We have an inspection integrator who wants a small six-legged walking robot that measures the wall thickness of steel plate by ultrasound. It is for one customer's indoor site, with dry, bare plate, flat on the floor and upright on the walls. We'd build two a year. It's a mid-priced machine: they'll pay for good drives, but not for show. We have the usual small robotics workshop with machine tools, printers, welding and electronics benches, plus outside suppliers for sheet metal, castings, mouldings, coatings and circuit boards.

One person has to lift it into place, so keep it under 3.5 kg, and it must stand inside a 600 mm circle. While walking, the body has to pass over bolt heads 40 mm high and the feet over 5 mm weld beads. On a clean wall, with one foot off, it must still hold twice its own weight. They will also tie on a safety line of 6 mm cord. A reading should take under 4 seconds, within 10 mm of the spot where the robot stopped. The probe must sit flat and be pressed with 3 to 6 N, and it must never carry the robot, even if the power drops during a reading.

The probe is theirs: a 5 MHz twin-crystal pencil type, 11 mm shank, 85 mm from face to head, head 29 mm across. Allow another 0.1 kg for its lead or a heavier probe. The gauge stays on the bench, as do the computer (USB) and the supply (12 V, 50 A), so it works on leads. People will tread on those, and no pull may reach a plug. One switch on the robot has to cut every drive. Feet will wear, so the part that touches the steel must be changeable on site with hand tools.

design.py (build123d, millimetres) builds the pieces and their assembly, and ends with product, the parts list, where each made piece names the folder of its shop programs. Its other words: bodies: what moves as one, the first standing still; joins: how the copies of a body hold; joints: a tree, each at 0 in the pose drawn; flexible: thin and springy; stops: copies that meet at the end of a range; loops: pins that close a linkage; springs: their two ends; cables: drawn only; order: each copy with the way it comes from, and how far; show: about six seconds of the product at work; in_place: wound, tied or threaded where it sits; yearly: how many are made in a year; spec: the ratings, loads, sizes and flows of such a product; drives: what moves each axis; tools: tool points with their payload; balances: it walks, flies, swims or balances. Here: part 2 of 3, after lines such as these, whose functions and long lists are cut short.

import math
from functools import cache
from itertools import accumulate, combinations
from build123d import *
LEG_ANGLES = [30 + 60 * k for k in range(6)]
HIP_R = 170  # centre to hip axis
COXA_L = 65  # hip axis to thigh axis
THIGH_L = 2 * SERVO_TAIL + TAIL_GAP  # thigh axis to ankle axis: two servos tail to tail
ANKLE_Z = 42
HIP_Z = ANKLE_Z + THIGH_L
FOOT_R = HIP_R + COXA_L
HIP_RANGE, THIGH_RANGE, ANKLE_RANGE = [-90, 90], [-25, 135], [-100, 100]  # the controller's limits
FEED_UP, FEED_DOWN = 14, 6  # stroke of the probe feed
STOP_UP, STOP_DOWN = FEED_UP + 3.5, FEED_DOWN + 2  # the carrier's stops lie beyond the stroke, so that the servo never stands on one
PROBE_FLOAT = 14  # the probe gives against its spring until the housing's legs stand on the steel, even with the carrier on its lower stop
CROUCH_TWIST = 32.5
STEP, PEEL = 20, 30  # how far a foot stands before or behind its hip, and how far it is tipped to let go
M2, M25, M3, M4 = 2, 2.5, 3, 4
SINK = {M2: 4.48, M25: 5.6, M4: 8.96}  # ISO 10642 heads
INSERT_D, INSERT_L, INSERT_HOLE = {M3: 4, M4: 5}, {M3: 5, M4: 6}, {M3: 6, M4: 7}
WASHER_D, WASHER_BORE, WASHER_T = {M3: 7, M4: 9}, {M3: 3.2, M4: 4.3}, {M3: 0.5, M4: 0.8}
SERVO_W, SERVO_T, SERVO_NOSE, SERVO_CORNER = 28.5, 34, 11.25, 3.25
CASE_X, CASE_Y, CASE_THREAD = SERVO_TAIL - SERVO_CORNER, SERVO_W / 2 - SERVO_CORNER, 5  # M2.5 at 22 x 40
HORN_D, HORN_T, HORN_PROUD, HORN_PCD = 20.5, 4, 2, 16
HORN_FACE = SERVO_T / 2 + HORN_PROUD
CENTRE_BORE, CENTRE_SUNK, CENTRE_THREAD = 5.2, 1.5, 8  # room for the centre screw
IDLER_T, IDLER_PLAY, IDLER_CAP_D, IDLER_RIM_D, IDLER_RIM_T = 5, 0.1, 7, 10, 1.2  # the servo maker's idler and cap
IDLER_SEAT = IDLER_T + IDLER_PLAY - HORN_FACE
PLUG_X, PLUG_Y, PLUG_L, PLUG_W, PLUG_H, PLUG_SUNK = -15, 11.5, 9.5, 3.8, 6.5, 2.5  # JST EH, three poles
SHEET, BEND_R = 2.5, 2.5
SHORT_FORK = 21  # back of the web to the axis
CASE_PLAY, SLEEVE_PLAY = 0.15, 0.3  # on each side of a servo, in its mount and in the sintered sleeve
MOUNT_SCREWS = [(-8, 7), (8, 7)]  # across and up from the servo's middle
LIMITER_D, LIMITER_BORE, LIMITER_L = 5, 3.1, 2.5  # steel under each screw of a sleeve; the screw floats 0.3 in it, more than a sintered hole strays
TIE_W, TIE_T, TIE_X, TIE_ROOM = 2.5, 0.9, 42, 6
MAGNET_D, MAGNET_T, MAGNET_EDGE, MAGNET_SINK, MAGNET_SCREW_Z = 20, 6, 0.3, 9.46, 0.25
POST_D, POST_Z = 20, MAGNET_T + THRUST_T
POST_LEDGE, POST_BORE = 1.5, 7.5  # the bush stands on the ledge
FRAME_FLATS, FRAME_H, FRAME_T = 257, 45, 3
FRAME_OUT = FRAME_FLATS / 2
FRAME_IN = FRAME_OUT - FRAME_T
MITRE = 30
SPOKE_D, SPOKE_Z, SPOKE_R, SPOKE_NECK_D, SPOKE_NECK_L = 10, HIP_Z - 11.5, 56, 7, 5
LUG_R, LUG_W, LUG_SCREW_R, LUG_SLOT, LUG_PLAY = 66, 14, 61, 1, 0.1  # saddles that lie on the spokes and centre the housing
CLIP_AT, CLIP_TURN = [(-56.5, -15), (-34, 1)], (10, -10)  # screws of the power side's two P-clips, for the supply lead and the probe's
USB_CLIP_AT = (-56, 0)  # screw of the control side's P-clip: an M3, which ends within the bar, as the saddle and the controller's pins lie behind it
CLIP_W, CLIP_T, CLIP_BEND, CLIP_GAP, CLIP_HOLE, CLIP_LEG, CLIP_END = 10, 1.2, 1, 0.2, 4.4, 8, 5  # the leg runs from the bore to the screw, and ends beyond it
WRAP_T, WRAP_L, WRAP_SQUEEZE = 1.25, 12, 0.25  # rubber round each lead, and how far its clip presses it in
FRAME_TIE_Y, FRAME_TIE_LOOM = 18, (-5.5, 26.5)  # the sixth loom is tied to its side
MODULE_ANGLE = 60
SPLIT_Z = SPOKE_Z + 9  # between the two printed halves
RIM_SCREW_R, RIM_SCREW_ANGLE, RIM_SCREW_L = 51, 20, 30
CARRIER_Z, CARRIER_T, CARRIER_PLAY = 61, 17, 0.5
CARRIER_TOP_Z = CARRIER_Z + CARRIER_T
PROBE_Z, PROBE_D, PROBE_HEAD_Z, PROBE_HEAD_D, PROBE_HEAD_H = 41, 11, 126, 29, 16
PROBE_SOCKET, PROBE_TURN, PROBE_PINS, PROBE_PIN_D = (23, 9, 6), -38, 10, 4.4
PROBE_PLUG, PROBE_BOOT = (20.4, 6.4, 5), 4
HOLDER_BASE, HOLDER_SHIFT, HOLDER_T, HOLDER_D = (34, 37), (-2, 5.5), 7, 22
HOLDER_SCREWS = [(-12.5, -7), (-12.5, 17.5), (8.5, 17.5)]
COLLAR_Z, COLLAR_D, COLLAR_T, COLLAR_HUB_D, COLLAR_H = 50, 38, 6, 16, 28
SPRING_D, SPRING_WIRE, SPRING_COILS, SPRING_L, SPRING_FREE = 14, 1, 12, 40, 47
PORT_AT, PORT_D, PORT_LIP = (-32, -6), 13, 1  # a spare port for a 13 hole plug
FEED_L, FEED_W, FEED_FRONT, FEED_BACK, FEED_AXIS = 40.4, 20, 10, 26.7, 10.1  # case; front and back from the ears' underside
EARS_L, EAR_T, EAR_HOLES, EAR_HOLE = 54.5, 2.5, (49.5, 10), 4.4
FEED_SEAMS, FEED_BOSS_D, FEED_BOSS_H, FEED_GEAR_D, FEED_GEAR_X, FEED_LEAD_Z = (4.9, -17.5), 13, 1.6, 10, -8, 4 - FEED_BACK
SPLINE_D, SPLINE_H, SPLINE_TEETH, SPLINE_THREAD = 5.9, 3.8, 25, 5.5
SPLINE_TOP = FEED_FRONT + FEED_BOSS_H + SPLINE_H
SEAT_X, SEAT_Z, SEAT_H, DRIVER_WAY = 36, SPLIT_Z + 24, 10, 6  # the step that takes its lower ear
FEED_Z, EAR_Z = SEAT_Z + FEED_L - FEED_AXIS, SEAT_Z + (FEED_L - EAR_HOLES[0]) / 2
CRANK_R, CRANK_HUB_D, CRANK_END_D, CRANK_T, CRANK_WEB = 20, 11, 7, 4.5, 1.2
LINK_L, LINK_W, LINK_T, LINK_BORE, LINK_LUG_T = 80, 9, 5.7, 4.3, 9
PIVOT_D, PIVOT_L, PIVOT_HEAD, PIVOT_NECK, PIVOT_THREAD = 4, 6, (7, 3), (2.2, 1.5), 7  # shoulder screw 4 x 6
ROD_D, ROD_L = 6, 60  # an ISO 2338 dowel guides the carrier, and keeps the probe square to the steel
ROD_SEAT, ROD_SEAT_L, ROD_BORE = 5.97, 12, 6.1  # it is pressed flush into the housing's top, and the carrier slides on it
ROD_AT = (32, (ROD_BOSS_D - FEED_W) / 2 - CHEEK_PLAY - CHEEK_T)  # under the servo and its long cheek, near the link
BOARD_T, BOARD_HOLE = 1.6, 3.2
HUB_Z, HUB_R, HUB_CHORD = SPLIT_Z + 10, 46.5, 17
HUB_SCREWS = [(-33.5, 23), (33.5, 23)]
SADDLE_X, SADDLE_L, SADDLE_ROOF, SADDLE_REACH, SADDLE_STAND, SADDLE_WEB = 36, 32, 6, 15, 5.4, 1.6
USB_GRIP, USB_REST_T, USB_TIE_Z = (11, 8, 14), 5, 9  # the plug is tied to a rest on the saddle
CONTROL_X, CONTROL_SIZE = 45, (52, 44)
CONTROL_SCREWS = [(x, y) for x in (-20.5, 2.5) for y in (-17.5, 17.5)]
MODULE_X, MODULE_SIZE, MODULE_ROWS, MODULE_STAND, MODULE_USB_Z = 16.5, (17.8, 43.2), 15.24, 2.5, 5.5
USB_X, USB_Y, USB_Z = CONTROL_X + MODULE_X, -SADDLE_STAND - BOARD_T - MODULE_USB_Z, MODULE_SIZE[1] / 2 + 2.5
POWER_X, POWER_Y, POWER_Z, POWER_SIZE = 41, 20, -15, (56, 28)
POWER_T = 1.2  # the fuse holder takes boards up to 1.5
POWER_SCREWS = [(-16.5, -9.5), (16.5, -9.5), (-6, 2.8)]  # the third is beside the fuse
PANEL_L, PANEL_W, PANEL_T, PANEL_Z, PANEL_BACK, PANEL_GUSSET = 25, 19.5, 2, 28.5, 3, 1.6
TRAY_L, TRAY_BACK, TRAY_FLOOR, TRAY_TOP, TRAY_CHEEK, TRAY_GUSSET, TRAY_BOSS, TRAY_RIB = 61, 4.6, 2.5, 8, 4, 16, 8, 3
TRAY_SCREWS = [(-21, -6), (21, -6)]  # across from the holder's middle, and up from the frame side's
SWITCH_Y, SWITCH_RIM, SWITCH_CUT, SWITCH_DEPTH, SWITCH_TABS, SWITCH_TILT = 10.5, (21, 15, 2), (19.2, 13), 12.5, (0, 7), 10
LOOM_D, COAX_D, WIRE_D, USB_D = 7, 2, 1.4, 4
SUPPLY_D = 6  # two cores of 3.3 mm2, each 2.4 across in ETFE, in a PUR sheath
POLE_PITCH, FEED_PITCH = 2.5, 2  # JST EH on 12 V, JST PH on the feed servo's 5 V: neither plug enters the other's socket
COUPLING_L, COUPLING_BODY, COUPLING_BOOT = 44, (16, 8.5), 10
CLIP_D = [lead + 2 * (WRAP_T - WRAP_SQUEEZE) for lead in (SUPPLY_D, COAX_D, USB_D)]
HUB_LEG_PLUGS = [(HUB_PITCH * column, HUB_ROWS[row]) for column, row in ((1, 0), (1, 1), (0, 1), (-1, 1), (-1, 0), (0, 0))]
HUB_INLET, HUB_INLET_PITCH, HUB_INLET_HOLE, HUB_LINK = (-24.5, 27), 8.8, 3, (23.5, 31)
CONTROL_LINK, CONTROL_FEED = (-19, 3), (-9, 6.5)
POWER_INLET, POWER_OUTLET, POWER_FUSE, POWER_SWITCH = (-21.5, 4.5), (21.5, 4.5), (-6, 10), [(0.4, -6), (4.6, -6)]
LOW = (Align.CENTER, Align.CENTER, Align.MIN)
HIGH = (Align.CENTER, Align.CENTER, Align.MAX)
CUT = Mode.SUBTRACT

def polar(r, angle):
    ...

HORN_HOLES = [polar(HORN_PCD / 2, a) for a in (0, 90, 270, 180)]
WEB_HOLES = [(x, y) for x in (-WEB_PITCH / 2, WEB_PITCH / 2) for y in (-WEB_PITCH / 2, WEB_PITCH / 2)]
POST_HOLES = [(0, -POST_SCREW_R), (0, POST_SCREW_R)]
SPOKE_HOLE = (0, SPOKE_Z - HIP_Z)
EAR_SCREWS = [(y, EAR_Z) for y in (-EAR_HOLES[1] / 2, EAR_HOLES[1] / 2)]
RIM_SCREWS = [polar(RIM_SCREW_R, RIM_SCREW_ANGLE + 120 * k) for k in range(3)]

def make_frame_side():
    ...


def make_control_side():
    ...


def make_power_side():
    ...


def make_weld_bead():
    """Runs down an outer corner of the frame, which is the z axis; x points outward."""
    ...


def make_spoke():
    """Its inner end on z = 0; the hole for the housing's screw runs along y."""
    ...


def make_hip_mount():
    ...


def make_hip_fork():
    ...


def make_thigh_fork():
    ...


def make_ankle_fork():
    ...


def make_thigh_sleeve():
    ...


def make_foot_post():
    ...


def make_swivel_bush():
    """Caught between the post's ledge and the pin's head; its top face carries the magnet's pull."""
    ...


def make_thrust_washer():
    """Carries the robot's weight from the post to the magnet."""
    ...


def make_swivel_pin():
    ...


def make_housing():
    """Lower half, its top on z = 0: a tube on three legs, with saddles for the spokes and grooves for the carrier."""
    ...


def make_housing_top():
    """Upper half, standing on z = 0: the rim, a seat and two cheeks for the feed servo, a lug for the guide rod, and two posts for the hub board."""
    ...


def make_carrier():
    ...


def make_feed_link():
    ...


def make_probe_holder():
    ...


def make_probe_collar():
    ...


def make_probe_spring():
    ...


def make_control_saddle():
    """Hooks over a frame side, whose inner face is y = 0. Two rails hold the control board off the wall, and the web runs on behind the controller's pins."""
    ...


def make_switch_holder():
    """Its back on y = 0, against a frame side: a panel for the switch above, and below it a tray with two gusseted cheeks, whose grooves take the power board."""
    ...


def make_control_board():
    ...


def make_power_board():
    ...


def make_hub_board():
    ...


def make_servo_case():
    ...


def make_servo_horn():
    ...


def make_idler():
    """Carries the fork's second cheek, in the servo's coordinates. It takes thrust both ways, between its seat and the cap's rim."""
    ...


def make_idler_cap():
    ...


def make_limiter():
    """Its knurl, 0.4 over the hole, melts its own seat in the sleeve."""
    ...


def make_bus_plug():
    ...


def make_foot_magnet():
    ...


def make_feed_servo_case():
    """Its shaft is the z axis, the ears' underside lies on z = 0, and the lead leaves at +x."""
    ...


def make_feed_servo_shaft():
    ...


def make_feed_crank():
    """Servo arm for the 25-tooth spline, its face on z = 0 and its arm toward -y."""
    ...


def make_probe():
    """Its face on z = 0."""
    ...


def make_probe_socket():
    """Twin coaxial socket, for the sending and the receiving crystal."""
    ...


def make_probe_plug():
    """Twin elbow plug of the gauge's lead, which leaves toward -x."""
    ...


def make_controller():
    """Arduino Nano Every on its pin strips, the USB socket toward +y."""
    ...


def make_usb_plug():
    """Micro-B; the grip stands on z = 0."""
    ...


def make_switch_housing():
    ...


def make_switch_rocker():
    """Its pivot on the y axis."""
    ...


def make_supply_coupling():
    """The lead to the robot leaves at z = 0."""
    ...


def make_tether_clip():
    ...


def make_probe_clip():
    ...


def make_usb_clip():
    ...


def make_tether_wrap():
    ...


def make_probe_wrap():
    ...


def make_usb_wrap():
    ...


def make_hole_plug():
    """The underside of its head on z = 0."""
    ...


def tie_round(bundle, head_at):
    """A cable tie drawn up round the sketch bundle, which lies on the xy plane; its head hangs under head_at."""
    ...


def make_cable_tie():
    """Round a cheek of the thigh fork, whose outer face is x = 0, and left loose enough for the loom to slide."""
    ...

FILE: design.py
def make_frame_tie():
    """Round a frame side, whose inner face is x = 0, and the loom that runs along it."""
    with BuildSketch() as bundle:
        Rectangle(FRAME_T, FRAME_H, align=(Align.MIN, Align.CENTER))
        with Locations(FRAME_TIE_LOOM):
            RegularPolygon(LOOM_D / 2 + 0.2, 12, major_radius=False, rotation=15)
        make_hull()
    return tie_round(bundle.sketch, (FRAME_T / 2, -FRAME_H / 2))


def make_wire_tie():
    with BuildSketch() as bundle:
        Circle(WIRE_D / 2 + 0.8)
    return tie_round(bundle.sketch, (0, -WIRE_D / 2 - 0.8))


def make_plug_tie():
    """Round the USB plug's grip and its rest."""
    with BuildSketch() as bundle:
        RectangleRounded(*USB_GRIP[:2], 2.5)
        Rectangle(USB_GRIP[0], USB_GRIP[1] / 2 + USB_REST_T, align=(Align.CENTER, Align.MIN))
    return tie_round(bundle.sketch, (0, -USB_GRIP[1] / 2))


# ---------------------------------------------------------------- Standard parts

def screw_body(d, length, head, key, key_top):
    """A head's outline turned with its shank, and the socket for a hexagon key."""
    with BuildPart() as screw:
        with BuildSketch(Plane.XZ):
            Polygon((0, -length), (0.38 * d, -length), (d / 2, 0.12 * d - length), *head, (0, key_top), align=None)
        revolve(axis=Axis.Z)
        with BuildSketch(Plane.XY.offset(key_top)):
            RegularPolygon(key / 2, 6, major_radius=False)
        extrude(amount=-0.42 * d, mode=CUT)
    return screw.part


@cache
def make_cap_screw(d, length):
    r, key = {M2: (1.9, 1.5), M3: (2.75, 2.5)}[d]
    return screw_body(d, length, [(d / 2, 0), (r, 0), (r, 0.9 * d), (r - 0.08 * d, d)], key, d)


@cache
def make_button_screw(d, length):
    r, high, key = {M25: (2.35, 1.4, 1.5), M3: (2.85, 1.65, 2), M4: (3.8, 2.2, 2.5)}[d]
    return screw_body(d, length, [(d / 2, 0), (r, 0), (r, 0.15 * high), (0.9 * r, 0.42 * high), (0.7 * r, 0.75 * high), (0.44 * r, high)], key, high)


@cache
def make_sunk_screw(d, length):
    r = SINK[d] / 2
    return screw_body(d, length, [(d / 2, d / 2 - r), (r, 0)], {M2: 1.3, M25: 1.5, M4: 2.5}[d], 0)


def make_set_screw(d, length):
    return screw_body(d, length, [(d / 2, 0)], d / 2, 0)


def make_pivot_screw():
    """Its shoulder stands on z = 0."""
    head_r, top, neck_r, neck_l = PIVOT_HEAD[0] / 2, PIVOT_L + PIVOT_HEAD[1], PIVOT_NECK[0] / 2, PIVOT_NECK[1]
    return screw_body(M3, PIVOT_THREAD, [(M3 / 2, -neck_l), (neck_r, -neck_l), (neck_r, 0), (PIVOT_D / 2, 0), (PIVOT_D / 2, PIVOT_L),
                                         (head_r, PIVOT_L), (head_r, top - 0.3), (head_r - 0.3, top)], 2, top)


def make_guide_rod():
    with BuildPart() as rod:
        Cylinder(ROD_D / 2, ROD_L, align=LOW)
        chamfer(rod.edges().filter_by(GeomType.CIRCLE), ROD_D / 10)
    return rod.part


@cache
def make_washer(d):
    with BuildPart() as washer:
        Cylinder(WASHER_D[d] / 2, WASHER_T[d], align=LOW)
        Hole(WASHER_BORE[d] / 2)
    return washer.part


@cache
def make_insert(d):
    with BuildPart() as insert:
        Cylinder(INSERT_D[d] / 2, INSERT_L[d], align=HIGH)
        Hole(d / 2)
    return insert.part


# ---------------------------------------------------------------- Places

FLIP = Rot(180, 0, 0)
OUTWARD = Plane(origin=(0, 0, 0), x_dir=(0, 1, 0), z_dir=(1, 0, 0)).location  # z along the leg, y up
LEGS = [Rot(0, 0, a) for a in LEG_ANGLES]
SIDES = [leg * Pos(FRAME_IN, 0, HIP_Z) for leg in LEGS]
MOUNTS = [leg * Pos(FRAME_OUT, 0, HIP_Z) * OUTWARD for leg in LEGS]
HIPS = [leg * Pos(HIP_R, 0, HIP_Z) for leg in LEGS]
THIGH_FORKS = [hip * Pos(SHORT_FORK, 0, 0) * Rot(0, 90, 0) * Rot(0, 0, 180) for hip in HIPS]
HIP_FORKS = [hip * Pos(SHORT_FORK, 0, 0) * OUTWARD * Rot(0, 180, 0) for hip in HIPS]
SLEEVES = [leg * Pos(FOOT_R, 0, HIP_Z - THIGH_L / 2) for leg in LEGS]
FEET = [leg * Pos(FOOT_R, 0, 0) for leg in LEGS]
ANKLE_FORKS = [foot * Pos(0, 0, ANKLE_Z - SHORT_FORK) for foot in FEET]
SPOKES = [leg * Pos(SPOKE_R, 0, SPOKE_Z) * OUTWARD for leg in LEGS]
LUGS = [leg * Pos(LUG_SCREW_R, 0, SPLIT_Z) for leg in LEGS]
CORNERS = [leg * Rot(0, 0, -MITRE) * Pos(FRAME_OUT / math.cos(math.radians(MITRE)), 0, HIP_Z) for leg in LEGS]
FRAME_TIE = SIDES[5] * Pos(0, FRAME_TIE_Y, 0) * Rot(90, 0, 0)

# Hip, thigh and ankle servo of each leg: the hip's horn is below, the other two face opposite ways
SERVOS = [at for hip, foot in zip(HIPS, FEET) for at in (
    hip * FLIP,
    foot * Plane(origin=(0, 0, HIP_Z), x_dir=(0, 0, 1), z_dir=(0, 1, 0)).location,
    foot * Plane(origin=(0, 0, ANKLE_Z), x_dir=(0, 0, -1), z_dir=(0, -1, 0)).location)]
HORN_SCREWS = [[servo * Pos(x, y, HORN_FACE + SHEET) for x, y in HORN_HOLES[:3 if k % 3 == 2 else 4]] for k, servo in enumerate(SERVOS)]
IDLER_SCREWS = [[servo * FLIP * Pos(x, y, HORN_FACE + SHEET) for x, y in HORN_HOLES] for servo in SERVOS]
# The ankle servo ends the chain: only its outer socket has a plug
PLUGS = [[servo * Pos(PLUG_X, y, PLUG_SUNK - SERVO_T / 2) for y in ((PLUG_Y,) if k % 3 == 2 else (-PLUG_Y, PLUG_Y))] for k, servo in enumerate(SERVOS)]
CASE_SCREWS = [[servo * face * Pos(-CASE_X, y, SERVO_T / 2 + (LIMITER_L if k % 3 else CASE_PLAY + SHEET)) for face in (Location(), FLIP) for y in (-CASE_Y, CASE_Y)]
               for k, servo in enumerate(SERVOS)]
HIP_SCREWS = [[] if k % 3 else some for k, some in enumerate(CASE_SCREWS)]
SLEEVE_SCREWS = [some if k % 3 else [] for k, some in enumerate(CASE_SCREWS)]

MODULE = Rot(0, 0, MODULE_ANGLE)
CARRIER = MODULE * Pos(0, 0, CARRIER_Z)
HOLDER = MODULE * Pos(0, 0, CARRIER_TOP_Z)
COLLAR = MODULE * Pos(0, 0, COLLAR_Z)
PROBE = MODULE * Pos(0, 0, PROBE_Z) * Rot(0, 0, PROBE_TURN)
PROBE_TOP = PROBE * Pos(0, 0, PROBE_HEAD_Z + PROBE_HEAD_H - PROBE_Z)
FEED = MODULE * Pos(SEAT_X, 0, FEED_Z) * Rot(0, -90, 0)
EARS = [FEED * Pos(z - FEED_Z, y) for y, z in EAR_SCREWS]
CRANK = FEED * Pos(0, 0, SPLINE_TOP + CRANK_WEB)
PIVOTS = [CRANK * Pos(x, -CRANK_R) for x in (0, -LINK_L)]
HUB = MODULE * Pos(0, 0, HUB_Z)
CONTROL = Pos(CONTROL_X, FRAME_IN - SADDLE_STAND, HIP_Z) * Rot(90, 0, 0)
CONTROLLER = CONTROL * Pos(MODULE_X, 0, BOARD_T)
USB = Pos(USB_X, FRAME_IN + USB_Y, HIP_Z + USB_Z)
PANEL = Pos(POWER_X, -FRAME_IN, HIP_Z)
TRAY_SEATS = [PANEL * Pos(x, TRAY_BACK, z) * Rot(-90, 0, 0) for x, z in TRAY_SCREWS]
POWER = PANEL * Pos(0, POWER_Y, POWER_Z)
SWITCH = PANEL * Pos(0, SWITCH_Y, PANEL_Z)
COUPLING = Plane(origin=(-18, -140, 148), x_dir=(0, -1, 0), z_dir=(-2, 0, -1)).location
WIRE_TIE = Plane(origin=(68, 70, 135), x_dir=(0, 0, 1), z_dir=(-3, -2, 0)).location
CLIP_SCREWS = [SIDES[4] * Pos(FRAME_T, *at) * OUTWARD * Rot(0, 0, turn) for at, turn in zip(CLIP_AT, CLIP_TURN)]
USB_CLIP_SCREW = SIDES[1] * Pos(FRAME_T, *USB_CLIP_AT) * OUTWARD
CLIPS = [at * Pos(-bore / 2 - CLIP_LEG, 0) for at, bore in zip((*CLIP_SCREWS, USB_CLIP_SCREW), CLIP_D)]
WRAPS = [at * Pos(0, 0, CLIP_T + bore / 2) for at, bore in zip(CLIPS, CLIP_D)]

if __name__ == "__main__":
    side, bead, mount, spoke = make_frame_side(), make_weld_bead(), make_hip_mount(), make_spoke()
    hip_fork, thigh_fork, ankle_fork, sleeve, tie = make_hip_fork(), make_thigh_fork(), make_ankle_fork(), make_thigh_sleeve(), make_cable_tie()
    case, horn, idler, cap, limiter, plug = make_servo_case(), make_servo_horn(), make_idler(), make_idler_cap(), make_limiter(), make_bus_plug()
    post, bush, pin, magnet, thrust, pivot = make_foot_post(), make_swivel_bush(), make_swivel_pin(), make_foot_magnet(), make_thrust_washer(), make_pivot_screw()
    assembly = Compound(children=[
        *[SIDES[k] * side for k in (0, 2, 3, 5)],  # Frame side
        SIDES[1] * make_control_side(),  # Control side-1
        SIDES[4] * make_power_side(),  # Power side-1
        *[at * bead for at in CORNERS],  # Weld bead
        *[at * mount for at in MOUNTS],  # Hip mount
        *[at * Pos(x, y, SHEET) * make_washer(M3) for at in MOUNTS for x, y in MOUNT_SCREWS],  # Mount washer
        *[at * Pos(x, y, SHEET + WASHER_T[M3]) * make_button_screw(M3, 6) for at in MOUNTS for x, y in MOUNT_SCREWS],  # Mount screw
        *[at * spoke for at in SPOKES],  # Spoke
        *[at * Pos(*SPOKE_HOLE, SHEET) * make_button_screw(M3, 12) for at in MOUNTS],  # Outer spoke screw
        *[at * make_washer(M3) for at in LUGS],  # Lug washer
        *[at * Pos(0, 0, WASHER_T[M3]) * make_button_screw(M3, 12) for at in LUGS],  # Inner spoke screw
        *[at * case for at in SERVOS],  # Servo case
        *[at * horn for at in SERVOS],  # Servo horn
        *[at * idler for at in SERVOS],  # Idler
        *[at * cap for at in SERVOS],  # Idler cap
        *[at * FLIP * Pos(0, 0, HORN_FACE - IDLER_PLAY - CENTRE_SUNK) * make_button_screw(M25, 8) for at in SERVOS],  # Bearing screw
        *[at * Pos(0, 0, HORN_FACE - CENTRE_SUNK) * make_button_screw(M25, 6) for at in SERVOS],  # Centre screw
        *[at * make_sunk_screw(M2, 6) for some in HORN_SCREWS for at in some],  # Horn screw
        *[at * make_cap_screw(M2, 6) for some in IDLER_SCREWS for at in some],  # Idler screw
        *[at * make_sunk_screw(M25, 6) for some in HIP_SCREWS for at in some],  # Hip case screw
        *[at * limiter for some in SLEEVE_SCREWS for at in some],  # Limiter
        *[at * make_button_screw(M25, 6) for some in SLEEVE_SCREWS for at in some],  # Case screw
        *[at * plug for some in PLUGS for at in some],  # Bus plug
        *[at * hip_fork for at in HIP_FORKS],  # Hip fork
        *[at * thigh_fork for at in THIGH_FORKS],  # Thigh fork
        *[at * Pos(x, y, SHEET) * make_sunk_screw(M25, 5) for at in THIGH_FORKS for x, y in WEB_HOLES],  # Web screw
        *[at * Pos(TIE_X, -HORN_FACE - SHEET, 0) * OUTWARD * tie for at in HIPS],  # Cable tie
        FRAME_TIE * make_frame_tie(),  # Frame tie-1
        *[at * sleeve for at in SLEEVES],  # Thigh sleeve
        *[at * ankle_fork for at in ANKLE_FORKS],  # Ankle fork
        *[at * Pos(0, 0, POST_Z) * post for at in FEET],  # Foot post
        *[at * Pos(x, y, SHEET) * make_sunk_screw(M25, 8) for at in ANKLE_FORKS for x, y in POST_HOLES],  # Post screw
        *[at * Pos(0, 0, POST_Z + POST_LEDGE) * bush for at in FEET],  # Swivel bush
        *[at * Pos(0, 0, MAGNET_T) * thrust for at in FEET],  # Thrust washer
        *[at * Pos(0, 0, MAGNET_T) * pin for at in FEET],  # Swivel pin
        *[at * magnet for at in FEET],  # Foot magnet
        *[at * Pos(0, 0, MAGNET_SCREW_Z) * FLIP * make_sunk_screw(M4, 12) for at in FEET],  # Magnet screw
        MODULE * Pos(0, 0, SPLIT_Z) * make_housing(),  # Housing-1
        MODULE * Pos(0, 0, SPLIT_Z) * make_housing_top(),  # Housing top-1
        *[MODULE * Pos(x, y, SPLIT_Z) * make_insert(M3) for x, y in RIM_SCREWS],  # Rim insert
        *[MODULE * Pos(x, y, SPLIT_Z - INSERT_L[M3] + RIM_SCREW_L) * make_cap_screw(M3, RIM_SCREW_L) for x, y in RIM_SCREWS],  # Rim screw
        MODULE * Pos(*ROD_AT, SPLIT_Z + ROD_SEAT_L - ROD_L) * make_guide_rod(),  # Guide rod-1
        CARRIER * make_carrier(),  # Carrier-1
        HOLDER * make_probe_holder(),  # Probe holder-1
        *[at * make_insert(M3) for at in (*[HOLDER * Pos(x, y) for x, y in HOLDER_SCREWS], PIVOTS[1])],  # Carrier insert
        *[HOLDER * Pos(x, y, HOLDER_T) * make_button_screw(M3, 12) for x, y in HOLDER_SCREWS],  # Holder screw
        HOLDER * Pos(*PORT_AT) * make_hole_plug(),  # Hole plug-1
        PROBE * make_probe(),  # Probe-1
        PROBE_TOP * make_probe_socket(),  # Probe socket-1
        PROBE_TOP * Pos(0, 0, -1) * make_probe_plug(),  # Probe plug-1
        COLLAR * make_probe_collar(),  # Probe collar-1
        COLLAR * Pos(PROBE_D / 2 - 0.02 + 12, 0, COLLAR_T / 2) * Rot(0, 90, 0) * make_set_screw(M3, 12),  # Collar screw-1
        COLLAR * Pos(0, 0, COLLAR_H) * make_probe_spring(),  # Probe spring-1
        FEED * make_feed_servo_case(),  # Feed servo case-1
        FEED * make_feed_servo_shaft(),  # Feed servo shaft-1
        *[at * make_insert(M4) for at in EARS],  # Ear insert
        *[at * Pos(0, 0, EAR_T) * make_button_screw(M4, 8) for at in EARS],  # Ear screw
        CRANK * make_feed_crank(),  # Feed crank-1
        CRANK * make_button_screw(M3, 6),  # Crank screw-1
        CRANK * Pos(-LINK_L / 2, -CRANK_R, (PIVOT_L - LINK_T) / 2) * make_feed_link(),  # Feed link-1
        *[at * pivot for at in PIVOTS],  # Pivot screw
        HUB * make_hub_board(),  # Hub board-1
        POWER * make_power_board(),  # Power board-1
        *[at * Pos(x, y) * make_insert(M3) for at, holes in ((HUB, HUB_SCREWS), (POWER, POWER_SCREWS)) for x, y in holes],  # Board insert
        *[at * Pos(x, y, z) * make_button_screw(M3, 6) for at, holes, z in ((HUB, HUB_SCREWS, BOARD_T), (POWER, POWER_SCREWS, POWER_T)) for x, y in holes],  # Board screw
        Pos(SADDLE_X, FRAME_IN, HIP_Z) * make_control_saddle(),  # Control saddle-1
        CONTROL * make_control_board(),  # Control board-1
        *[CONTROL * Pos(x, y, BOARD_T) * make_button_screw(M3, 10) for x, y in CONTROL_SCREWS],  # Control screw
        CONTROLLER * make_controller(),  # Controller-1
        USB * make_usb_plug(),  # USB plug-1
        USB * Pos(0, 0, USB_TIE_Z) * make_plug_tie(),  # Plug tie-1
        WIRE_TIE * make_wire_tie(),  # Wire tie-1
        PANEL * make_switch_holder(),  # Switch holder-1
        *[at * make_washer(M3) for at in TRAY_SEATS],  # Panel washer
        *[at * Pos(0, 0, WASHER_T[M3]) * make_button_screw(M3, 8) for at in TRAY_SEATS],  # Panel screw
        SWITCH * make_switch_housing(),  # Switch housing-1
        SWITCH * Pos(0, 0, SWITCH_RIM[2] / 2) * Rot(0, SWITCH_TILT, 0) * make_switch_rocker(),  # Switch rocker-1
        COUPLING * make_supply_coupling(),  # Supply coupling-1
        CLIPS[0] * make_tether_clip(),  # Tether clip-1
        WRAPS[0] * make_tether_wrap(),  # Tether wrap-1
        CLIPS[1] * make_probe_clip(),  # Probe clip-1
        WRAPS[1] * make_probe_wrap(),  # Probe wrap-1
        *[at * Pos(0, 0, 2 * CLIP_T + CLIP_GAP) * make_washer(M4) for at in CLIP_SCREWS],  # Clip washer
        *[at * Pos(0, 0, 2 * CLIP_T + CLIP_GAP + WASHER_T[M4]) * make_button_screw(M4, 8) for at in CLIP_SCREWS],  # Clip screw
        CLIPS[2] * make_usb_clip(),  # USB clip-1
        WRAPS[2] * make_usb_wrap(),  # USB wrap-1
        USB_CLIP_SCREW * Pos(0, 0, 2 * CLIP_T + CLIP_GAP) * make_washer(M3),  # USB clip washer-1
        USB_CLIP_SCREW * Pos(0, 0, 2 * CLIP_T + CLIP_GAP + WASHER_T[M3]) * make_button_screw(M3, 6),  # USB clip screw-1
    ])


# ---------------------------------------------------------------- Product

def point(at, x=0, y=0, z=0):
    return [round(v, 3) for v in (at * Pos(x, y, z)).position]


def way(at, x=0, y=0, z=0):
    return [round(v, 5) for v in (at * Pos(x, y, z)).position - at.position]


def copies(piece, k, each=1):
    """Names of the k-th set of a piece's copies, counted from 0."""
    return [f"{piece}-{k * each + n}" for n in range(1, each + 1)]


def sets(piece, places):
    ends = list(accumulate(map(len, places)))
    return [[f"{piece}-{n + 1}" for n in range(last - len(some), last)] for some, last in zip(places, ends)]


def put(names, towards=None, travel=30):
    return {"put": names, "from": towards, "travel": travel} if towards else {"put": names}


UP, DOWN = [0, 0, 1], [0, 0, -1]
SIDE_NAMES = ["Frame side-1", "Control side-1", "Frame side-2", "Frame side-3", "Power side-1", "Frame side-4"]
HORN_NAMES, IDLER_NAMES, PLUG_NAMES = sets("Horn screw", HORN_SCREWS), sets("Idler screw", IDLER_SCREWS), sets("Bus plug", PLUGS)
LIMITER_NAMES = sets("Limiter", SLEEVE_SCREWS)
BOARD_INSERT_NAMES, BOARD_SCREW_NAMES = (sets(piece, (HUB_SCREWS, POWER_SCREWS)) for piece in ("Board insert", "Board screw"))
CASE_NAMES = [hip + sleeve for hip, sleeve in zip(sets("Hip case screw", HIP_SCREWS), sets("Case screw", SLEEVE_SCREWS))]


def with_case(s):
    return [n for piece in ("Servo case", "Idler cap", "Bearing screw") for n in copies(piece, s)] + CASE_NAMES[s] + LIMITER_NAMES[s] + PLUG_NAMES[s]


def with_horn(s):
    return [n for piece in ("Servo horn", "Centre screw", "Idler") for n in copies(piece, s)] + HORN_NAMES[s] + IDLER_NAMES[s]


def leg_bodies(k):
    return {
        f"coxa {k + 1}": copies("Hip fork", k) + copies("Thigh fork", k) + copies("Web screw", k, 4) + copies("Cable tie", k) + with_horn(3 * k) + with_horn(3 * k + 1),
        f"femur {k + 1}": copies("Thigh sleeve", k) + with_case(3 * k + 1) + with_case(3 * k + 2),
        f"shank {k + 1}": copies("Ankle fork", k) + copies("Foot post", k) + copies("Post screw", k, 2) + copies("Swivel bush", k) + with_horn(3 * k + 2),
        f"sole {k + 1}": copies("Swivel pin", k) + copies("Thrust washer", k) + copies("Foot magnet", k) + copies("Magnet screw", k)}


def leg_joints(k):
    n, across = k + 1, way(LEGS[k], y=-1)
    return [
        {"name": f"hip {n}", "type": "hinge", "on": "frame", "moves": f"coxa {n}", "at": point(HIPS[k]), "axis": UP, "range": HIP_RANGE},
        {"name": f"thigh {n}", "type": "hinge", "on": f"coxa {n}", "moves": f"femur {n}", "at": point(FEET[k], z=HIP_Z), "axis": across, "range": THIGH_RANGE},
        {"name": f"ankle {n}", "type": "hinge", "on": f"femur {n}", "moves": f"shank {n}", "at": point(FEET[k], z=ANKLE_Z), "axis": across, "range": ANKLE_RANGE},
        {"name": f"swivel {n}", "type": "hinge", "on": f"shank {n}", "moves": f"sole {n}", "at": point(FEET[k], z=POST_Z), "axis": UP}]


def servo_group(s):
    """A servo with its idler and plugs."""
    front, back = way(SERVOS[s], z=1), way(SERVOS[s], z=-1)
    return {"group": f"servo {s + 1}", "steps": [
        put(copies("Servo case", s) + copies("Servo horn", s)),
        put(copies("Centre screw", s), front, 10),
        put(copies("Idler", s) + copies("Idler cap", s), back, 10),
        put(copies("Bearing screw", s) + PLUG_NAMES[s], back, 12)]}


def both_faces(names, s):
    """Two of a servo's screws or limiters go in from its front, and two from its back."""
    return [put(names[s][face], way(SERVOS[s], z=z), 10) for face, z in ((slice(2), 1), (slice(2, 4), -1))]


def cheek_screws(s):
    return [put(HORN_NAMES[s], way(SERVOS[s], z=1), 10), put(IDLER_NAMES[s], way(SERVOS[s], z=-1), 10)]


def leg_order(k):
    n, out, hip, thigh, ankle = k + 1, way(LEGS[k], 1), 3 * k, 3 * k + 1, 3 * k + 2
    return [
        servo_group(hip), put([f"@servo {hip + 1}"], out), *both_faces(CASE_NAMES, hip),
        {"group": f"coxa {n}", "steps": [put(copies("Hip fork", k)), put(copies("Thigh fork", k), out, 10), put(copies("Web screw", k, 4), out, 10)]},
        put([f"@coxa {n}"], out), *cheek_screws(hip),
        {"group": f"femur {n}", "steps": [
            # The limiters are melted home against a steel mandrel as thick as a servo, on pins at the servos' screw pattern
            put(copies("Thigh sleeve", k)), *both_faces(LIMITER_NAMES, thigh), *both_faces(LIMITER_NAMES, ankle),
            servo_group(thigh), put([f"@servo {thigh + 1}"], UP, 15), *both_faces(CASE_NAMES, thigh),
            servo_group(ankle), put([f"@servo {ankle + 1}"], DOWN, 15), *both_faces(CASE_NAMES, ankle)]},
        put([f"@femur {n}"], out, 35), *cheek_screws(thigh),
        {"group": f"foot {n}", "steps": [
            put(copies("Foot post", k)), put(copies("Swivel bush", k), UP, 20), put(copies("Swivel pin", k), UP, 25), put(copies("Thrust washer", k), DOWN, 10),
            put(copies("Foot magnet", k), DOWN, 10), put(copies("Magnet screw", k), DOWN, 15), put(copies("Ankle fork", k), UP, 10), put(copies("Post screw", k, 2), UP, 12)]},
        put([f"@foot {n}"], DOWN, 30), *cheek_screws(ankle),
        {"put": copies("Cable tie", k), "in_place": "tied"}]


def cable(d, finish, *stations):
    """Stations are (body, point) or (body, point, direction); where no direction is given, the cable runs on smoothly."""
    through = []
    for k, (body, at, *heading) in enumerate(stations):
        before, here, after = (Vector(*stations[min(max(n, 0), len(stations) - 1)][1]) for n in (k - 1, k, k + 1))
        smooth = sum((step.normalized() for step in (here - before, after - here) if step.length), Vector())
        through.append([body, list(at), [round(v, 3) for v in (Vector(*heading[0]) if heading else smooth).normalized()]])
    return {"d": d, "finish": finish, "through": through}


def on_frame(*points):
    return [("frame", at) for at in points]


def terminal(board, at, height, sense=1):
    """A cable's end on a connector that stands on a board."""
    return "frame", point(board, *at, (POWER_T if board is POWER else BOARD_T) + height), way(board, z=sense)


# The arches of the six looms, from the hub to the hip servos
ARCHES = [
    [(-9, 43, 160), (6, 62, 169), (22, 77, 175), (45, 92, 177), (77, 96, 172), (108, 97, 159)],
    [(-34, 39, 152), (-62, 69, 149), (-79, 87, 142), (-84, 112, 141), (-71, 136, 140), (-43, 152, 137)],
    [(-39, 22, 150), (-73, 37, 158), (-100, 47, 162), (-125, 57, 155)],
    [(-50, 11, 152), (-88, 19, 150), (-110, 14, 142), (-137, -8, 141), (-147, -34, 140), (-144, -60, 141)],
    [(-39, -5, 152), (-61, -37, 156), (-60, -75, 154), (-35, -111, 147), (-3, -145, 141)],
    [(-30, 1, 153), (-44, -39, 149), (-41, -55, 145), (-24, -76, 146), (12, -90, 146), (46, -101, 149), (71, -101, 146), (89, -82, 141), point(FRAME_TIE, *FRAME_TIE_LOOM), (121, -11, 141), (138, -9, 140), (150, -30, 137)]]
# The slack from hip servo to thigh servo, enough for the whole range of both; from the hip axis, with x along the leg
TIE_Y = -HORN_FACE - SHEET - LOOM_D / 2 - 0.5
HANGING = [(-27, -26, -9), (-20, -30, -26), (-3, -30, -33), (11, -28, -29), (28, -26, -10), (TIE_X, TIE_Y, -TIE_ROOM), (63, -25, -13)]  # how low it hangs

SLACK = [
    HANGING,
    [(-7, -22, 37), (7, -27, 44), (23, -30, 39), (34, -28, 23), (TIE_X, TIE_Y, -2), (57, -25, -14)],
    [(-26, -29, -6), (-19, -36, -22), (-2, -37, -29), (14, -34, -24), (28, -28, -10), (TIE_X, TIE_Y, -TIE_ROOM), (64, -25, -13)],
    [(-28, -34, 9), (-25, -50, 0), (-9, -58, -8), (11, -51, -10), (27, -32, -5), (TIE_X, TIE_Y, -TIE_ROOM), (60, -25, -13)],
    HANGING, HANGING]
BLACK = "black plastic"


def leg_cables(k):
    """Hub to hip servo, round the hip and along the fork to the thigh servo, and across to the ankle servo; the power pair runs on over the first two."""
    hip, foot, coxa, femur = HIPS[k], FEET[k], f"coxa {k + 1}", f"femur {k + 1}"
    back, sleeve_z = SERVO_T / 2, HIP_Z - THIGH_L / 2
    slack = [("frame" if at[0] < 0 else coxa if at[0] <= TIE_X else femur, point(hip, *at)) for at in SLACK[k]]
    return [
        cable(LOOM_D, BLACK, terminal(HUB, HUB_LEG_PLUGS[k], 11), *on_frame(*ARCHES[k], point(hip, PLUG_X - 1, PLUG_Y, back + 1))),
        cable(3, BLACK, *on_frame(*[point(hip, PLUG_X - 1, y, back + 1.6) for y in (PLUG_Y, -SERVO_W / 2)])),
        cable(LOOM_D, BLACK, ("frame", point(hip, PLUG_X, -SERVO_W / 2, back - 1)), *slack, (femur, point(foot, PLUG_Y, -back - 1, HIP_Z + PLUG_X - 1))),
        cable(3, BLACK, *[(femur, point(foot, x, -back - 1.6, HIP_Z + PLUG_X - z)) for x, z in ((PLUG_Y, 3), (0, 8), (-SERVO_W / 2, 5))]),
        cable(3, BLACK, (femur, point(foot, -SERVO_W / 2, 2 - back, HIP_Z + PLUG_X), way(foot, -0.7, 0, -1)), (femur, point(foot, -19.5, -8, sleeve_z + 7)),
              (femur, point(foot, -22, 7, sleeve_z - 9)), (femur, point(foot, -SERVO_W / 2, back - 2, ANKLE_Z - PLUG_X), way(foot, 1, 0, -0.6)))]


def feed_wire(finish, pole):
    """Ground (-1), 5 V (0) or pulse (1), from the feed servo to the control board."""
    (x, z), y = CONTROL_FEED, -1.5 * pole
    return cable(WIRE_D, finish, ("frame", point(FEED, FEED_AXIS + 1.5, y, FEED_LEAD_Z), way(FEED, 1, 0, -1.5)),
                 *on_frame(point(MODULE, 74, y - 1, 173), point(MODULE, 92, y - 2, 158), point(MODULE, 108, y - 5, 140), (50 - y, 95, 124)), terminal(CONTROL, (x + FEED_PITCH * pole, z), 8, -1))


def in_clip(k):
    """A lead's straight way down through its clip."""
    return [("frame", point(WRAPS[k], y=y), way(WRAPS[k], y=-1)) for y in (CLIP_W / 2, -CLIP_W / 2)]


def tether(k, d, before, after):
    """One of the power side's two leads to the bench: straight through its own clip, and away over the steel beside the other."""
    trail = [(-86, -164, 12), (-105, -190, 3.1), (-133, -209, 3.1), (-186, -200, 3.1), (-234, -193, 3.1), (-280, -168, 3.1)]
    beside = k * ((SUPPLY_D + COAX_D) / 2 + 1)
    return cable(d, BLACK, *before, *in_clip(k), *on_frame(*after, *[(x + beside * (n < 2), y - beside * (n > 0), z) for n, (x, y, z) in enumerate(trail)]))


def link_wire(finish, pole, *points):
    """Ground (-1), 12 V (0) or data (1), from the control board to the hub."""
    return cable(WIRE_D, finish, terminal(CONTROL, (CONTROL_LINK[0], CONTROL_LINK[1] + POLE_PITCH * pole), 8), *on_frame(*points), terminal(HUB, (HUB_LINK[0], HUB_LINK[1] + POLE_PITCH * pole), 8, -1))


TRIPODS = (1, 3, 5), (2, 4, 6)
RIM_R = MAGNET_D / 2 - MAGNET_EDGE
# It walks with thigh axis, ankle axis and the sole's outer rim in line: tipping a sole can then only lift that rim, and all soles land level
WALK_REACH = COXA_L + THIGH_L * math.sin(math.atan(RIM_R / ANKLE_Z))
WALK_TWIST = math.degrees(math.acos((FOOT_R ** 2 + HIP_R ** 2 - WALK_REACH ** 2) / (2 * FOOT_R * HIP_R)))


def leg_pose(n, x, y, twist, tip):
    """Angles that stand a sole at (x, y) from its hip axis, x along the leg. As it is tipped, its outer rim rises plumb over its place."""
    hip = math.degrees(math.atan2(y, x))
    reach = math.hypot(x, y) + RIM_R - polar(RIM_R, tip)[0] + polar(ANKLE_Z, tip)[1]
    lean = math.degrees(math.asin((reach - COXA_L) / THIGH_L))
    return {f"{joint} {n}": round(angle, 2) for joint, angle in (("hip", hip), ("thigh", lean), ("ankle", -lean - tip), ("swivel", twist - hip))}


def stance(twist, legs=range(1, 7), tip=0):
    """The soles stay in place while the body turns by twist."""
    x, y = polar(FOOT_R, twist)
    return {joint: angle for n in legs for joint, angle in leg_pose(n, x - HIP_R, y, twist, tip).items()}


def stride(legs, ahead, tip=0):
    """The legs point across the way, which is +x, with their soles so far ahead of the hips: all lean alike."""
    move = {}
    for n in legs:
        abreast = math.copysign(math.sqrt(WALK_REACH ** 2 - STEP ** 2), 180 - LEG_ANGLES[n - 1])
        x, y, _ = Vector(ahead, abreast).rotate(Axis.Z, -LEG_ANGLES[n - 1])
        move |= leg_pose(n, x, y, WALK_TWIST, tip)
    return move


def pace(legs, tipped, seconds, carrying=()):
    """A tripod tips its soles off the steel, swings forward and rolls them down again, while the carrying one takes the body along."""
    ahead = stride(legs, STEP, PEEL)
    swing = [{joint: round(angle + (ahead[joint] - angle) * k / 4, 2) for joint, angle in tipped.items()} | stride(carrying, STEP * (1 - k / 2)) for k in range(1, 5)]
    return [{"move": tipped, "seconds": 0.3}, *[{"move": move, "seconds": seconds / 4, "steady": True} for move in swing], {"move": stride(legs, STEP), "seconds": 0.3}]


def crank(feed):
    """The crank's angle below level at which the carrier has gone down by feed."""
    span = math.hypot(CRANK_R, LINK_L + feed)
    return round(math.degrees(math.atan2(LINK_L + feed, CRANK_R) - math.acos((CRANK_R ** 2 + span ** 2 - LINK_L ** 2) / (2 * CRANK_R * span))), 2)


# The feed at which the probe meets the steel in the crouch
TOUCH = round(PROBE_Z - THIGH_L * (1 - math.cos(math.radians(stance(CROUCH_TWIST)["thigh 1"]))), 1)
TWISTS = (3, 6, 10, WALK_TWIST, 17, 21, 24, 27, 29, 31, CROUCH_TWIST)


def made(name, material, finish, **more):
    return {name: {"folder": name.lower().replace(" ", "_"), "material": material, "finish": finish, **more}}


def tapped(d, pitch, start, end):
    return {"male": False, "d": d, "pitch": pitch, "from": list(start), "to": list(end)}


BAR, PLATE, BRIGHT, STEEL, ANODISED = "aluminium 6061-T6", "aluminium 5052-H32", "aluminium", "stainless steel", "black anodised"
BUS_SERVO = "bus servo 28.5 x 46.5 x 34, 12 V, aluminium case, metal gears 353:1, 4.1 N m at stall, 12-bit magnetic encoder"
IDLER_SET = "idler set of the bus servo's maker: idler 20.5 with M2 holes on 16, and its cap"
FEED_SERVO = "hobby servo standard 55 g, metal gears, 1 N m"
GAUGE_PROBE = "ultrasonic thickness probe 5 MHz, twin crystal, pencil case 11, with a soft face that couples dry"
ROCKER = "snap-in rocker switch KCD1-101, one pole, 12 V 10 A"
# Every screw that goes into metal takes medium thread locker
SCREWS = {
    "ISO7380 M3x6": ["Mount screw", "Board screw", "Crank screw", "USB clip screw"], "ISO7380 M3x8": ["Panel screw"], "ISO7380 M3x10": ["Control screw"],
    "ISO7380 M3x12": ["Outer spoke screw", "Inner spoke screw", "Holder screw"], "ISO7380 M4x8": ["Ear screw", "Clip screw"],
    "ISO7380 M2.5x6": ["Centre screw", "Case screw"], "ISO7380 M2.5x8": ["Bearing screw"],
    "ISO4762 M2x6": ["Idler screw"], "ISO4762 M3x30": ["Rim screw"], "ISO4026 M3x12": ["Collar screw"],
    "ISO10642 M2x6": ["Horn screw"], "ISO10642 M2.5x5": ["Web screw"], "ISO10642 M2.5x6": ["Hip case screw"], "ISO10642 M2.5x8": ["Post screw"], "ISO10642 M4x12": ["Magnet screw"]}

product = {
    "name": "Twist-crouching inspection hexapod",
    "yearly": 2,
    # It walks. On level steel it steps by tripods. On a wall it moves one foot at a time, and hangs on a safety line from the hole in the power side:
    # five feet hold 2.7 times its weight on thick, bare steel, but paint, rust or wet can take all of that margin
    "balances": True,
    "pieces": {
        **made("Frame side", BAR, BRIGHT), **made("Control side", BAR, BRIGHT), **made("Power side", BAR, BRIGHT),
        **made("Spoke", BAR, ANODISED),
        **made("Hip mount", PLATE, BRIGHT), **made("Hip fork", PLATE, BRIGHT), **made("Thigh fork", PLATE, BRIGHT), **made("Ankle fork", PLATE, BRIGHT),
        **made("Thigh sleeve", "PA12", "#242c2c plastic"),
        **made("Foot post", BAR, BRIGHT), **made("Swivel bush", "acetal (POM)", BLACK), **made("Thrust washer", "acetal (POM)", BLACK), **made("Swivel pin", "stainless steel 303", STEEL),
        **made("Housing", "PETG", "white plastic"), **made("Housing top", "PETG", "white plastic"), **made("Carrier", "PETG", BLACK), **made("Feed link", "PETG", BLACK),
        **made("Probe holder", "PA12", "#cfd0b8 plastic"), **made("Probe collar", "acetal (POM)", "white plastic"),
        **made("Probe spring", "stainless steel 304", STEEL),
        **made("Control saddle", "PETG", BLACK), **made("Switch holder", "PETG", BLACK),
        **made("Hub board", "FR4", BLACK), **made("Control board", "FR4", BLACK), **made("Power board", "FR4", "white plastic"),
        "Servo case": {"bought": BUS_SERVO, "finish": "#17181d paint", "material": "aluminium", "grams": 74, "threads": [
            *[tapped(M25, 0.45, (-CASE_X, y, z * SERVO_T / 2), (-CASE_X, y, z * (SERVO_T / 2 - CASE_THREAD))) for y in (-CASE_Y, CASE_Y) for z in (-1, 1)],
            tapped(M25, 0.45, (0, 0, IDLER_SEAT), (0, 0, IDLER_SEAT + CENTRE_THREAD))]},
        "Servo horn": {"bought": BUS_SERVO, "finish": ANODISED, "material": "aluminium", "grams": 8, "threads": [
            *[tapped(M2, 0.4, (x, y, HORN_FACE), (x, y, HORN_FACE - HORN_T)) for x, y in HORN_HOLES],
            tapped(M25, 0.45, (0, 0, HORN_FACE - CENTRE_SUNK), (0, 0, HORN_FACE - CENTRE_SUNK - CENTRE_THREAD))]},
        "Idler": {"bought": IDLER_SET, "finish": ANODISED, "material": "aluminium", "grams": 3.5, "threads": [
            tapped(M2, 0.4, (x, y, -HORN_FACE), (x, y, IDLER_T - HORN_FACE)) for x, y in HORN_HOLES]},
        "Idler cap": {"bought": IDLER_SET, "finish": ANODISED, "material": "aluminium", "grams": 0.5},
        "Limiter": {"bought": "knurled heat-set compression limiter for M2.5, 5 x 2.5, bore 3.1", "finish": STEEL, "material": "stainless steel", "grams": 0.2},
        "Weld bead": {"bought": "TIG filler rod ER5356, as laid", "finish": BRIGHT, "material": "aluminium", "grams": 0.3},
        "Bus plug": {"bought": "JST EH plug, 3 poles, 3 A", "finish": "white plastic", "material": "pa66", "grams": 0.3},
        **{name: {"bought": f"cable tie 2.5 x {length}, nylon, 80 N", "finish": BLACK, "material": "pa66", "grams": 0.3, "flexible": True}
           for name, length in (("Cable tie", 100), ("Plug tie", 100), ("Frame tie", 160))},
        "Wire tie": {"bought": "miniature nylon cable tie 2.5 wide, drawn tight and cut", "finish": BLACK, "material": "pa66", "grams": 0.1},
        "Tether clip": {"bought": "nylon P-clip 8 mm, 10 wide, M4, black", "finish": BLACK, "material": "pa6", "grams": 0.7, "flexible": True},
        "Probe clip": {"bought": "nylon P-clip 4 mm, 10 wide, M4, black", "finish": BLACK, "material": "pa6", "grams": 0.5, "flexible": True},
        "USB clip": {"bought": "nylon P-clip 6 mm, 10 wide, M4, black", "finish": BLACK, "material": "pa6", "grams": 0.6, "flexible": True},
        **{name: {"bought": f"self-fusing rubber tape 12 wide, wound to {lead + 2 * WRAP_T}", "finish": "black rubber", "material": "rubber EPDM", "grams": grams}
           for name, lead, grams in (("Tether wrap", SUPPLY_D, 0.4), ("Probe wrap", COAX_D, 0.2), ("USB wrap", USB_D, 0.3))},
        "Foot magnet": {"bought": "countersunk neodymium pot magnet 20 x 6 for M4, black coat, pull 88 N, sliding 18 N", "finish": "black paint", "material": "steel", "grams": 12},
        "Hole plug": {"bought": "hole plug 13 mm, flat head 16.5, panel 0.8 to 3.2", "finish": "#cfd0b8 plastic", "material": "pa66", "grams": 0.7},
        **{name: {"bought": f"ISO7089 M{d}", "finish": STEEL} for name, d in (("Mount washer", M3), ("Lug washer", M3), ("Panel washer", M3), ("Clip washer", M4), ("USB clip washer", M3))},
        "Feed servo case": {"bought": FEED_SERVO, "finish": "#161b28 plastic", "material": "pa6, glass-filled", "grams": 53.8},
        "Feed servo shaft": {"bought": FEED_SERVO, "finish": "brass", "material": "brass", "grams": 1.2, "threads": [tapped(M3, 0.5, (0, 0, SPLINE_TOP), (0, 0, SPLINE_TOP - SPLINE_THREAD))]},
        "Feed crank": {"bought": "aluminium servo arm for the 25-tooth spline, M3 hole at 20", "finish": ANODISED, "material": "aluminium", "grams": 2.5, "threads": [
            tapped(M3, 0.5, (0, -CRANK_R, 0), (0, -CRANK_R, -CRANK_T))]},
        "Pivot screw": {"bought": "shoulder screw 4 x 6, M3, 12.9", "finish": "blackened steel", "material": "alloy steel 12.9", "grams": 1.7, "threads": [
            tapped(M3, 0.5, (0, 0, -PIVOT_NECK[1]), (0, 0, -PIVOT_THREAD)) | {"male": True}]},
        "Guide rod": {"bought": f"ISO2338 {ROD_D}x{ROD_L}", "finish": STEEL},
        "Probe": {"bought": GAUGE_PROBE, "finish": "#b4bede paint", "material": "aluminium", "grams": 48},
        "Probe socket": {"bought": GAUGE_PROBE, "finish": "#33505e plastic", "grams": 3},
        "Probe plug": {"bought": "twin coaxial probe lead with an elbow plug", "finish": "#33505e plastic", "material": "pvc", "grams": 2},
        "Controller": {"bought": "Arduino Nano Every controller module, 7 to 21 V", "finish": "#12303c plastic", "grams": 5},
        "USB plug": {"bought": "USB lead with a moulded Micro-B plug", "finish": "#2350b8 plastic", "material": "pvc", "grams": 3},
        "Switch housing": {"bought": ROCKER, "finish": BLACK, "material": "pa66", "grams": 3},
        "Switch rocker": {"bought": ROCKER, "finish": BLACK, "material": "pa66", "grams": 1},
        "Supply coupling": {"bought": "XT60 plug and socket in shrink tube, keyed, 30 A, 60 A for a minute", "finish": BLACK, "material": "pa66", "grams": 8},
        **{name: {"bought": size, "finish": "blackened steel" if size.startswith(("ISO4762", "ISO10642 M2x")) else STEEL} for size, names in SCREWS.items() for name in names},
        **{name: {"bought": "INSERT M3x5"} for name in ("Rim insert", "Carrier insert", "Board insert")}, "Ear insert": {"bought": "INSERT M4x6"}},
    "bodies": {
        "frame": SIDE_NAMES,
        **{name: body for k in range(6) for name, body in leg_bodies(k).items()},
        "carrier": ["Carrier-1", "Probe holder-1", "Hole plug-1", "Probe spring-1", "Pivot screw-2", *copies("Carrier insert", 0, 4), *copies("Holder screw", 0, 3)],
        "crank": ["Feed servo shaft-1", "Feed crank-1", "Crank screw-1", "Pivot screw-1"],
        "link": ["Feed link-1"],
        "probe": ["Probe-1", "Probe socket-1", "Probe plug-1", "Probe collar-1", "Collar screw-1"],
        "rocker": ["Switch rocker-1"]},
    "joins": [
        # TIG, down the outside of each corner
        *[[a, b, "weld"] for k in range(6) for a, b in combinations((SIDE_NAMES[k - 1], SIDE_NAMES[k], f"Weld bead-{k + 1}"), 2)],
        # The cheeks of a closed fork are sprung apart by the height of the horn's boss, with 66 MPa at most, and close over it
        *[[f"{piece}-{k + 1}", f"Servo horn-{3 * k + s}", "snap"] for k in range(6) for s, piece in ((1, "Hip fork"), (2, "Thigh fork"))],
        *[[f"Swivel bush-{n}", f"Foot post-{n}", "press"] for n in range(1, 7)],
        *[[plug, f"Servo case-{s + 1}", "press"] for s, some in enumerate(PLUG_NAMES) for plug in some],  # held by their friction locks
        *[[f"Cable tie-{n}", f"Thigh fork-{n}", "tie"] for n in range(1, 7)], ["Frame tie-1", SIDE_NAMES[5], "tie"], ["Plug tie-1", "Control saddle-1", "tie"],
        # The knurled limiters and inserts are melted in, not pressed
        *[[limiter, f"Thigh sleeve-{s // 3 + 1}", "press"] for s, some in enumerate(LIMITER_NAMES) for limiter in some],
        *[[insert, "Housing-1", "press"] for insert in copies("Rim insert", 0, 3)],
        *[[insert, "Carrier-1", "press"] for insert in copies("Carrier insert", 0, 4)],
        *[[insert, "Housing top-1", "press"] for insert in copies("Ear insert", 0, 2)],
        *[[insert, host, "press"] for host, some in zip(("Housing top-1", "Switch holder-1"), BOARD_INSERT_NAMES) for insert in some],
        ["Guide rod-1", "Housing top-1", "press"],
        ["Hole plug-1", "Carrier-1", "snap"], ["Controller-1", "Control board-1", "solder"], ["Switch housing-1", "Switch holder-1", "snap"],
        ["Tether wrap-1", "Tether clip-1", "clamp"], ["Probe wrap-1", "Probe clip-1", "clamp"], ["USB wrap-1", "USB clip-1", "clamp"],
        ["USB plug-1", "Controller-1", "press"], ["Probe plug-1", "Probe socket-1", "press"]],
    "joints": [
        *[joint for k in range(6) for joint in leg_joints(k)],
        # The crank's range is the controller's stroke; the carrier's stops lie beyond it
        {"name": "feed crank", "type": "hinge", "on": "frame", "moves": "crank", "at": point(CRANK), "axis": way(MODULE, 1), "range": [crank(-FEED_UP), crank(FEED_DOWN)]},
        {"name": "feed link", "type": "hinge", "on": "crank", "moves": "link", "at": point(PIVOTS[0]), "axis": way(MODULE, 1)},
        {"name": "probe feed", "type": "slide", "on": "frame", "moves": "carrier", "at": point(HOLDER), "axis": DOWN, "range": [-STOP_UP, STOP_DOWN]},
        {"name": "probe float", "type": "slide", "on": "carrier", "moves": "probe", "at": point(HOLDER), "axis": UP, "range": [0, PROBE_FLOAT]},
        {"name": "power switch", "type": "hinge", "on": "frame", "moves": "rocker", "at": point(SWITCH, z=SWITCH_RIM[2] / 2), "axis": [0, 1, 0], "range": [-2 * SWITCH_TILT, 0]}],
    "loops": [{"between": ["link", "carrier"], "at": point(PIVOTS[1]), "axis": way(MODULE, 1)}],
    "stops": [
        {"joint": "probe feed", "at": -STOP_UP, "between": ["Carrier-1", "Housing top-1"]}, {"joint": "probe feed", "at": STOP_DOWN, "between": ["Carrier-1", "Housing-1"]},
        {"joint": "probe float", "at": 0, "between": ["Probe-1", "Probe holder-1"]}, {"joint": "probe float", "at": PROBE_FLOAT, "between": ["Probe collar-1", "Carrier-1"]}],
    "springs": [{"copy": "Probe spring-1", "from": ["probe", point(COLLAR, z=COLLAR_H)], "to": ["carrier", point(COLLAR, z=COLLAR_H + SPRING_L)]}],
    # The leg servos are rated at a fifth of their stall torque, the feed servo at a third of what it gives on 5 V
    "drives": [
        *[{"joint": f"{('hip', 'thigh', 'ankle')[s % 3]} {s // 3 + 1}", "by": copies("Servo case", s) + copies("Servo horn", s), "rated": 0.82, "peak": 4.1, "speed": 276} for s in range(len(SERVOS))],
        {"joint": "feed crank", "by": ["Feed servo case-1", "Feed servo shaft-1"], "rated": 0.27, "peak": 0.8, "speed": 290}],
    "tools": [{"on": "Probe-1", "at": point(PROBE), "payload_kg": 0.1}],  # the gauge's lead, or a heavier probe
    # Rails
    #   12 V, 25 A: bench supply of 600 W, 50 A > lead of 2 x 3.3 mm2 > supply coupling > power board (XT60 plugs, 25 A blade fuse in a 30 A holder,
    #     two MOSFETs, surge diode) > trunk of 2 x 3.3 mm2 > hub board. The drives take 10.3 A at their rated torque. The controller shares 22 A among
    #     the servos' current limits: any six may stall while the rest work. Plugs, leads and copper bear the 42.4 A of all at stall until the fuse
    #     opens, within 50 s; a short draws the supply's 50 A, twice the fuse's rating, and opens it within 5 s.
    #     The rocker switch is the stop: it carries only the MOSFETs' gate current, and cuts all nineteen drives.
    #   12 V, 8 A a leg: hub board, an 8 A fuse and a 10 A JST VH plug for each leg > loom, with a power pair of 1 mm2. A servo draws 0.55 A at its
    #     rated torque and 2.3 A at stall, a leg 6.9 A at most. Each servo is spliced to the pair by a tap of its own, so that its 3 A plug carries
    #     no other's current. Each has its own driver and encoder, and speaks on the loom's third wire, the half-duplex bus, which alone goes on
    #     through its second socket.
    #   12 V, 1 A: hub board, 2 A fuse > red and black link wires, JST EH > control board > diode > controller, and > step-down converter.
    #   5 V, 2 A: that converter > three-wire lead, JST PH > feed servo (1.7 A at stall, set by pulses from D9).
    #   5 V, 50 mA: the controller's regulator > bus buffers > orange link wire > hub board.
    #   USB: host computer > blue lead > controller; the plug is tied to its rest.
    #   Probe: twin coaxial lead, with a loop for the feed, under the fifth loom and along the supply lead > input of the thickness gauge on the bench.
    #     Rough steel is wetted with gel beforehand.
    #   Supply lead and probe lead each have a P-clip on the power side, and the USB lead has one on the control side. Each squeezes its lead's rubber wrap
    #     by a fifth, so that no pull reaches a plug.
    "cables": [
        *[lead for k in range(6) for lead in leg_cables(k)],
        cable(SUPPLY_D, BLACK, terminal(POWER, POWER_OUTLET, 12), *on_frame((57, -101, 133), (42, -96, 142), (11, -87, 138), (-22, -72, 138), (-35, -47, 145), (-36, -21, 142)), terminal(HUB, HUB_INLET, 0, -1)),
        cable(SUPPLY_D, BLACK, terminal(POWER, POWER_INLET, 12), *on_frame((21, -106, 138), (15, -122, 153), (0, -136, 154)), ("frame", point(COUPLING), way(COUPLING, z=1))),
        tether(0, SUPPLY_D, [("frame", point(COUPLING, z=COUPLING_L), way(COUPLING, z=1))], [(-68, -135, 70), (-75, -143, 40)]),
        tether(1, COAX_D, [("probe", point(PROBE_TOP, -PROBE_PLUG[0] / 2 - PROBE_BOOT, 0, PROBE_PLUG[2] - 3), way(PROBE_TOP, -1)),
                           *on_frame((-27, -10, 138), (-37, -13, 143), (-52, -24, 149), (-61, -40, 151), (-60, -75, 149), (-46, -106, 145), (-41, -125, 144), (-41, -131, 132))],
               [(-48, -132, 93), (-61, -135, 70), (-70, -143, 40)]),
        *[cable(WIRE_D, "red plastic", terminal(POWER, pad, 0), ("frame", point(SWITCH, tab, 0, -SWITCH_DEPTH - 7), UP)) for pad, tab in zip(POWER_SWITCH, SWITCH_TABS)],
        cable(USB_D, "#2350b8 plastic", ("frame", point(USB, z=24), UP), *on_frame((62, 119, 192), (64, 133, 198), (65, 147, 192), (66, 153, 176), (67, 142, 148)), *in_clip(2),
              *on_frame((68, 135, 70), (75, 143, 40), (86, 164, 12), (103, 190, 3.1), (122, 226, 3.1), (142, 264, 3.1), (160, 300, 3.1))),
        feed_wire("#5a3218 plastic", -1), feed_wire("#c0281e plastic", 0), feed_wire("#e07820 plastic", 1),
        link_wire("#e07820 plastic", 1, (36, 99, 124), (62, 99, 132), (61, 105, 142), (42, 110, 145), (22, 105, 144), (11, 84, 144), (3, 57, 145)),
        link_wire("#c0281e plastic", 0, (42, 96, 118), (72, 98, 122), (80, 86, 130), point(WIRE_TIE), (50, 67, 138), (30, 74, 142), (9, 66, 146), (-4, 51, 146)),
        link_wire(BLACK, -1, (22, 94, 122), (17, 76, 140), (3, 55, 144))],
    "order": [
        put(SIDE_NAMES[:1]), *[put([name], UP, 50) for name in SIDE_NAMES[1:]], *[put(copies("Weld bead", k), way(CORNERS[k], 1), 10) for k in range(6)],
        *[put(copies(piece, k, each), way(LEGS[k], 1), 25) for k in range(6) for piece, each in (("Hip mount", 1), ("Mount washer", 2), ("Mount screw", 2))],
        *[step for k in range(6) for step in (put(copies("Spoke", k), way(LEGS[k], -1), 10), put(copies("Outer spoke screw", k), way(LEGS[k], 1), 25))],
        put(["Control saddle-1"], UP, 55),
        {"group": "control", "steps": [put(["Control board-1"]), put(["Controller-1"], [0, -1, 0], 10)]},
        put(["@control"], [0, -1, 0]), put(copies("Control screw", 0, 4), [0, -1, 0], 20),
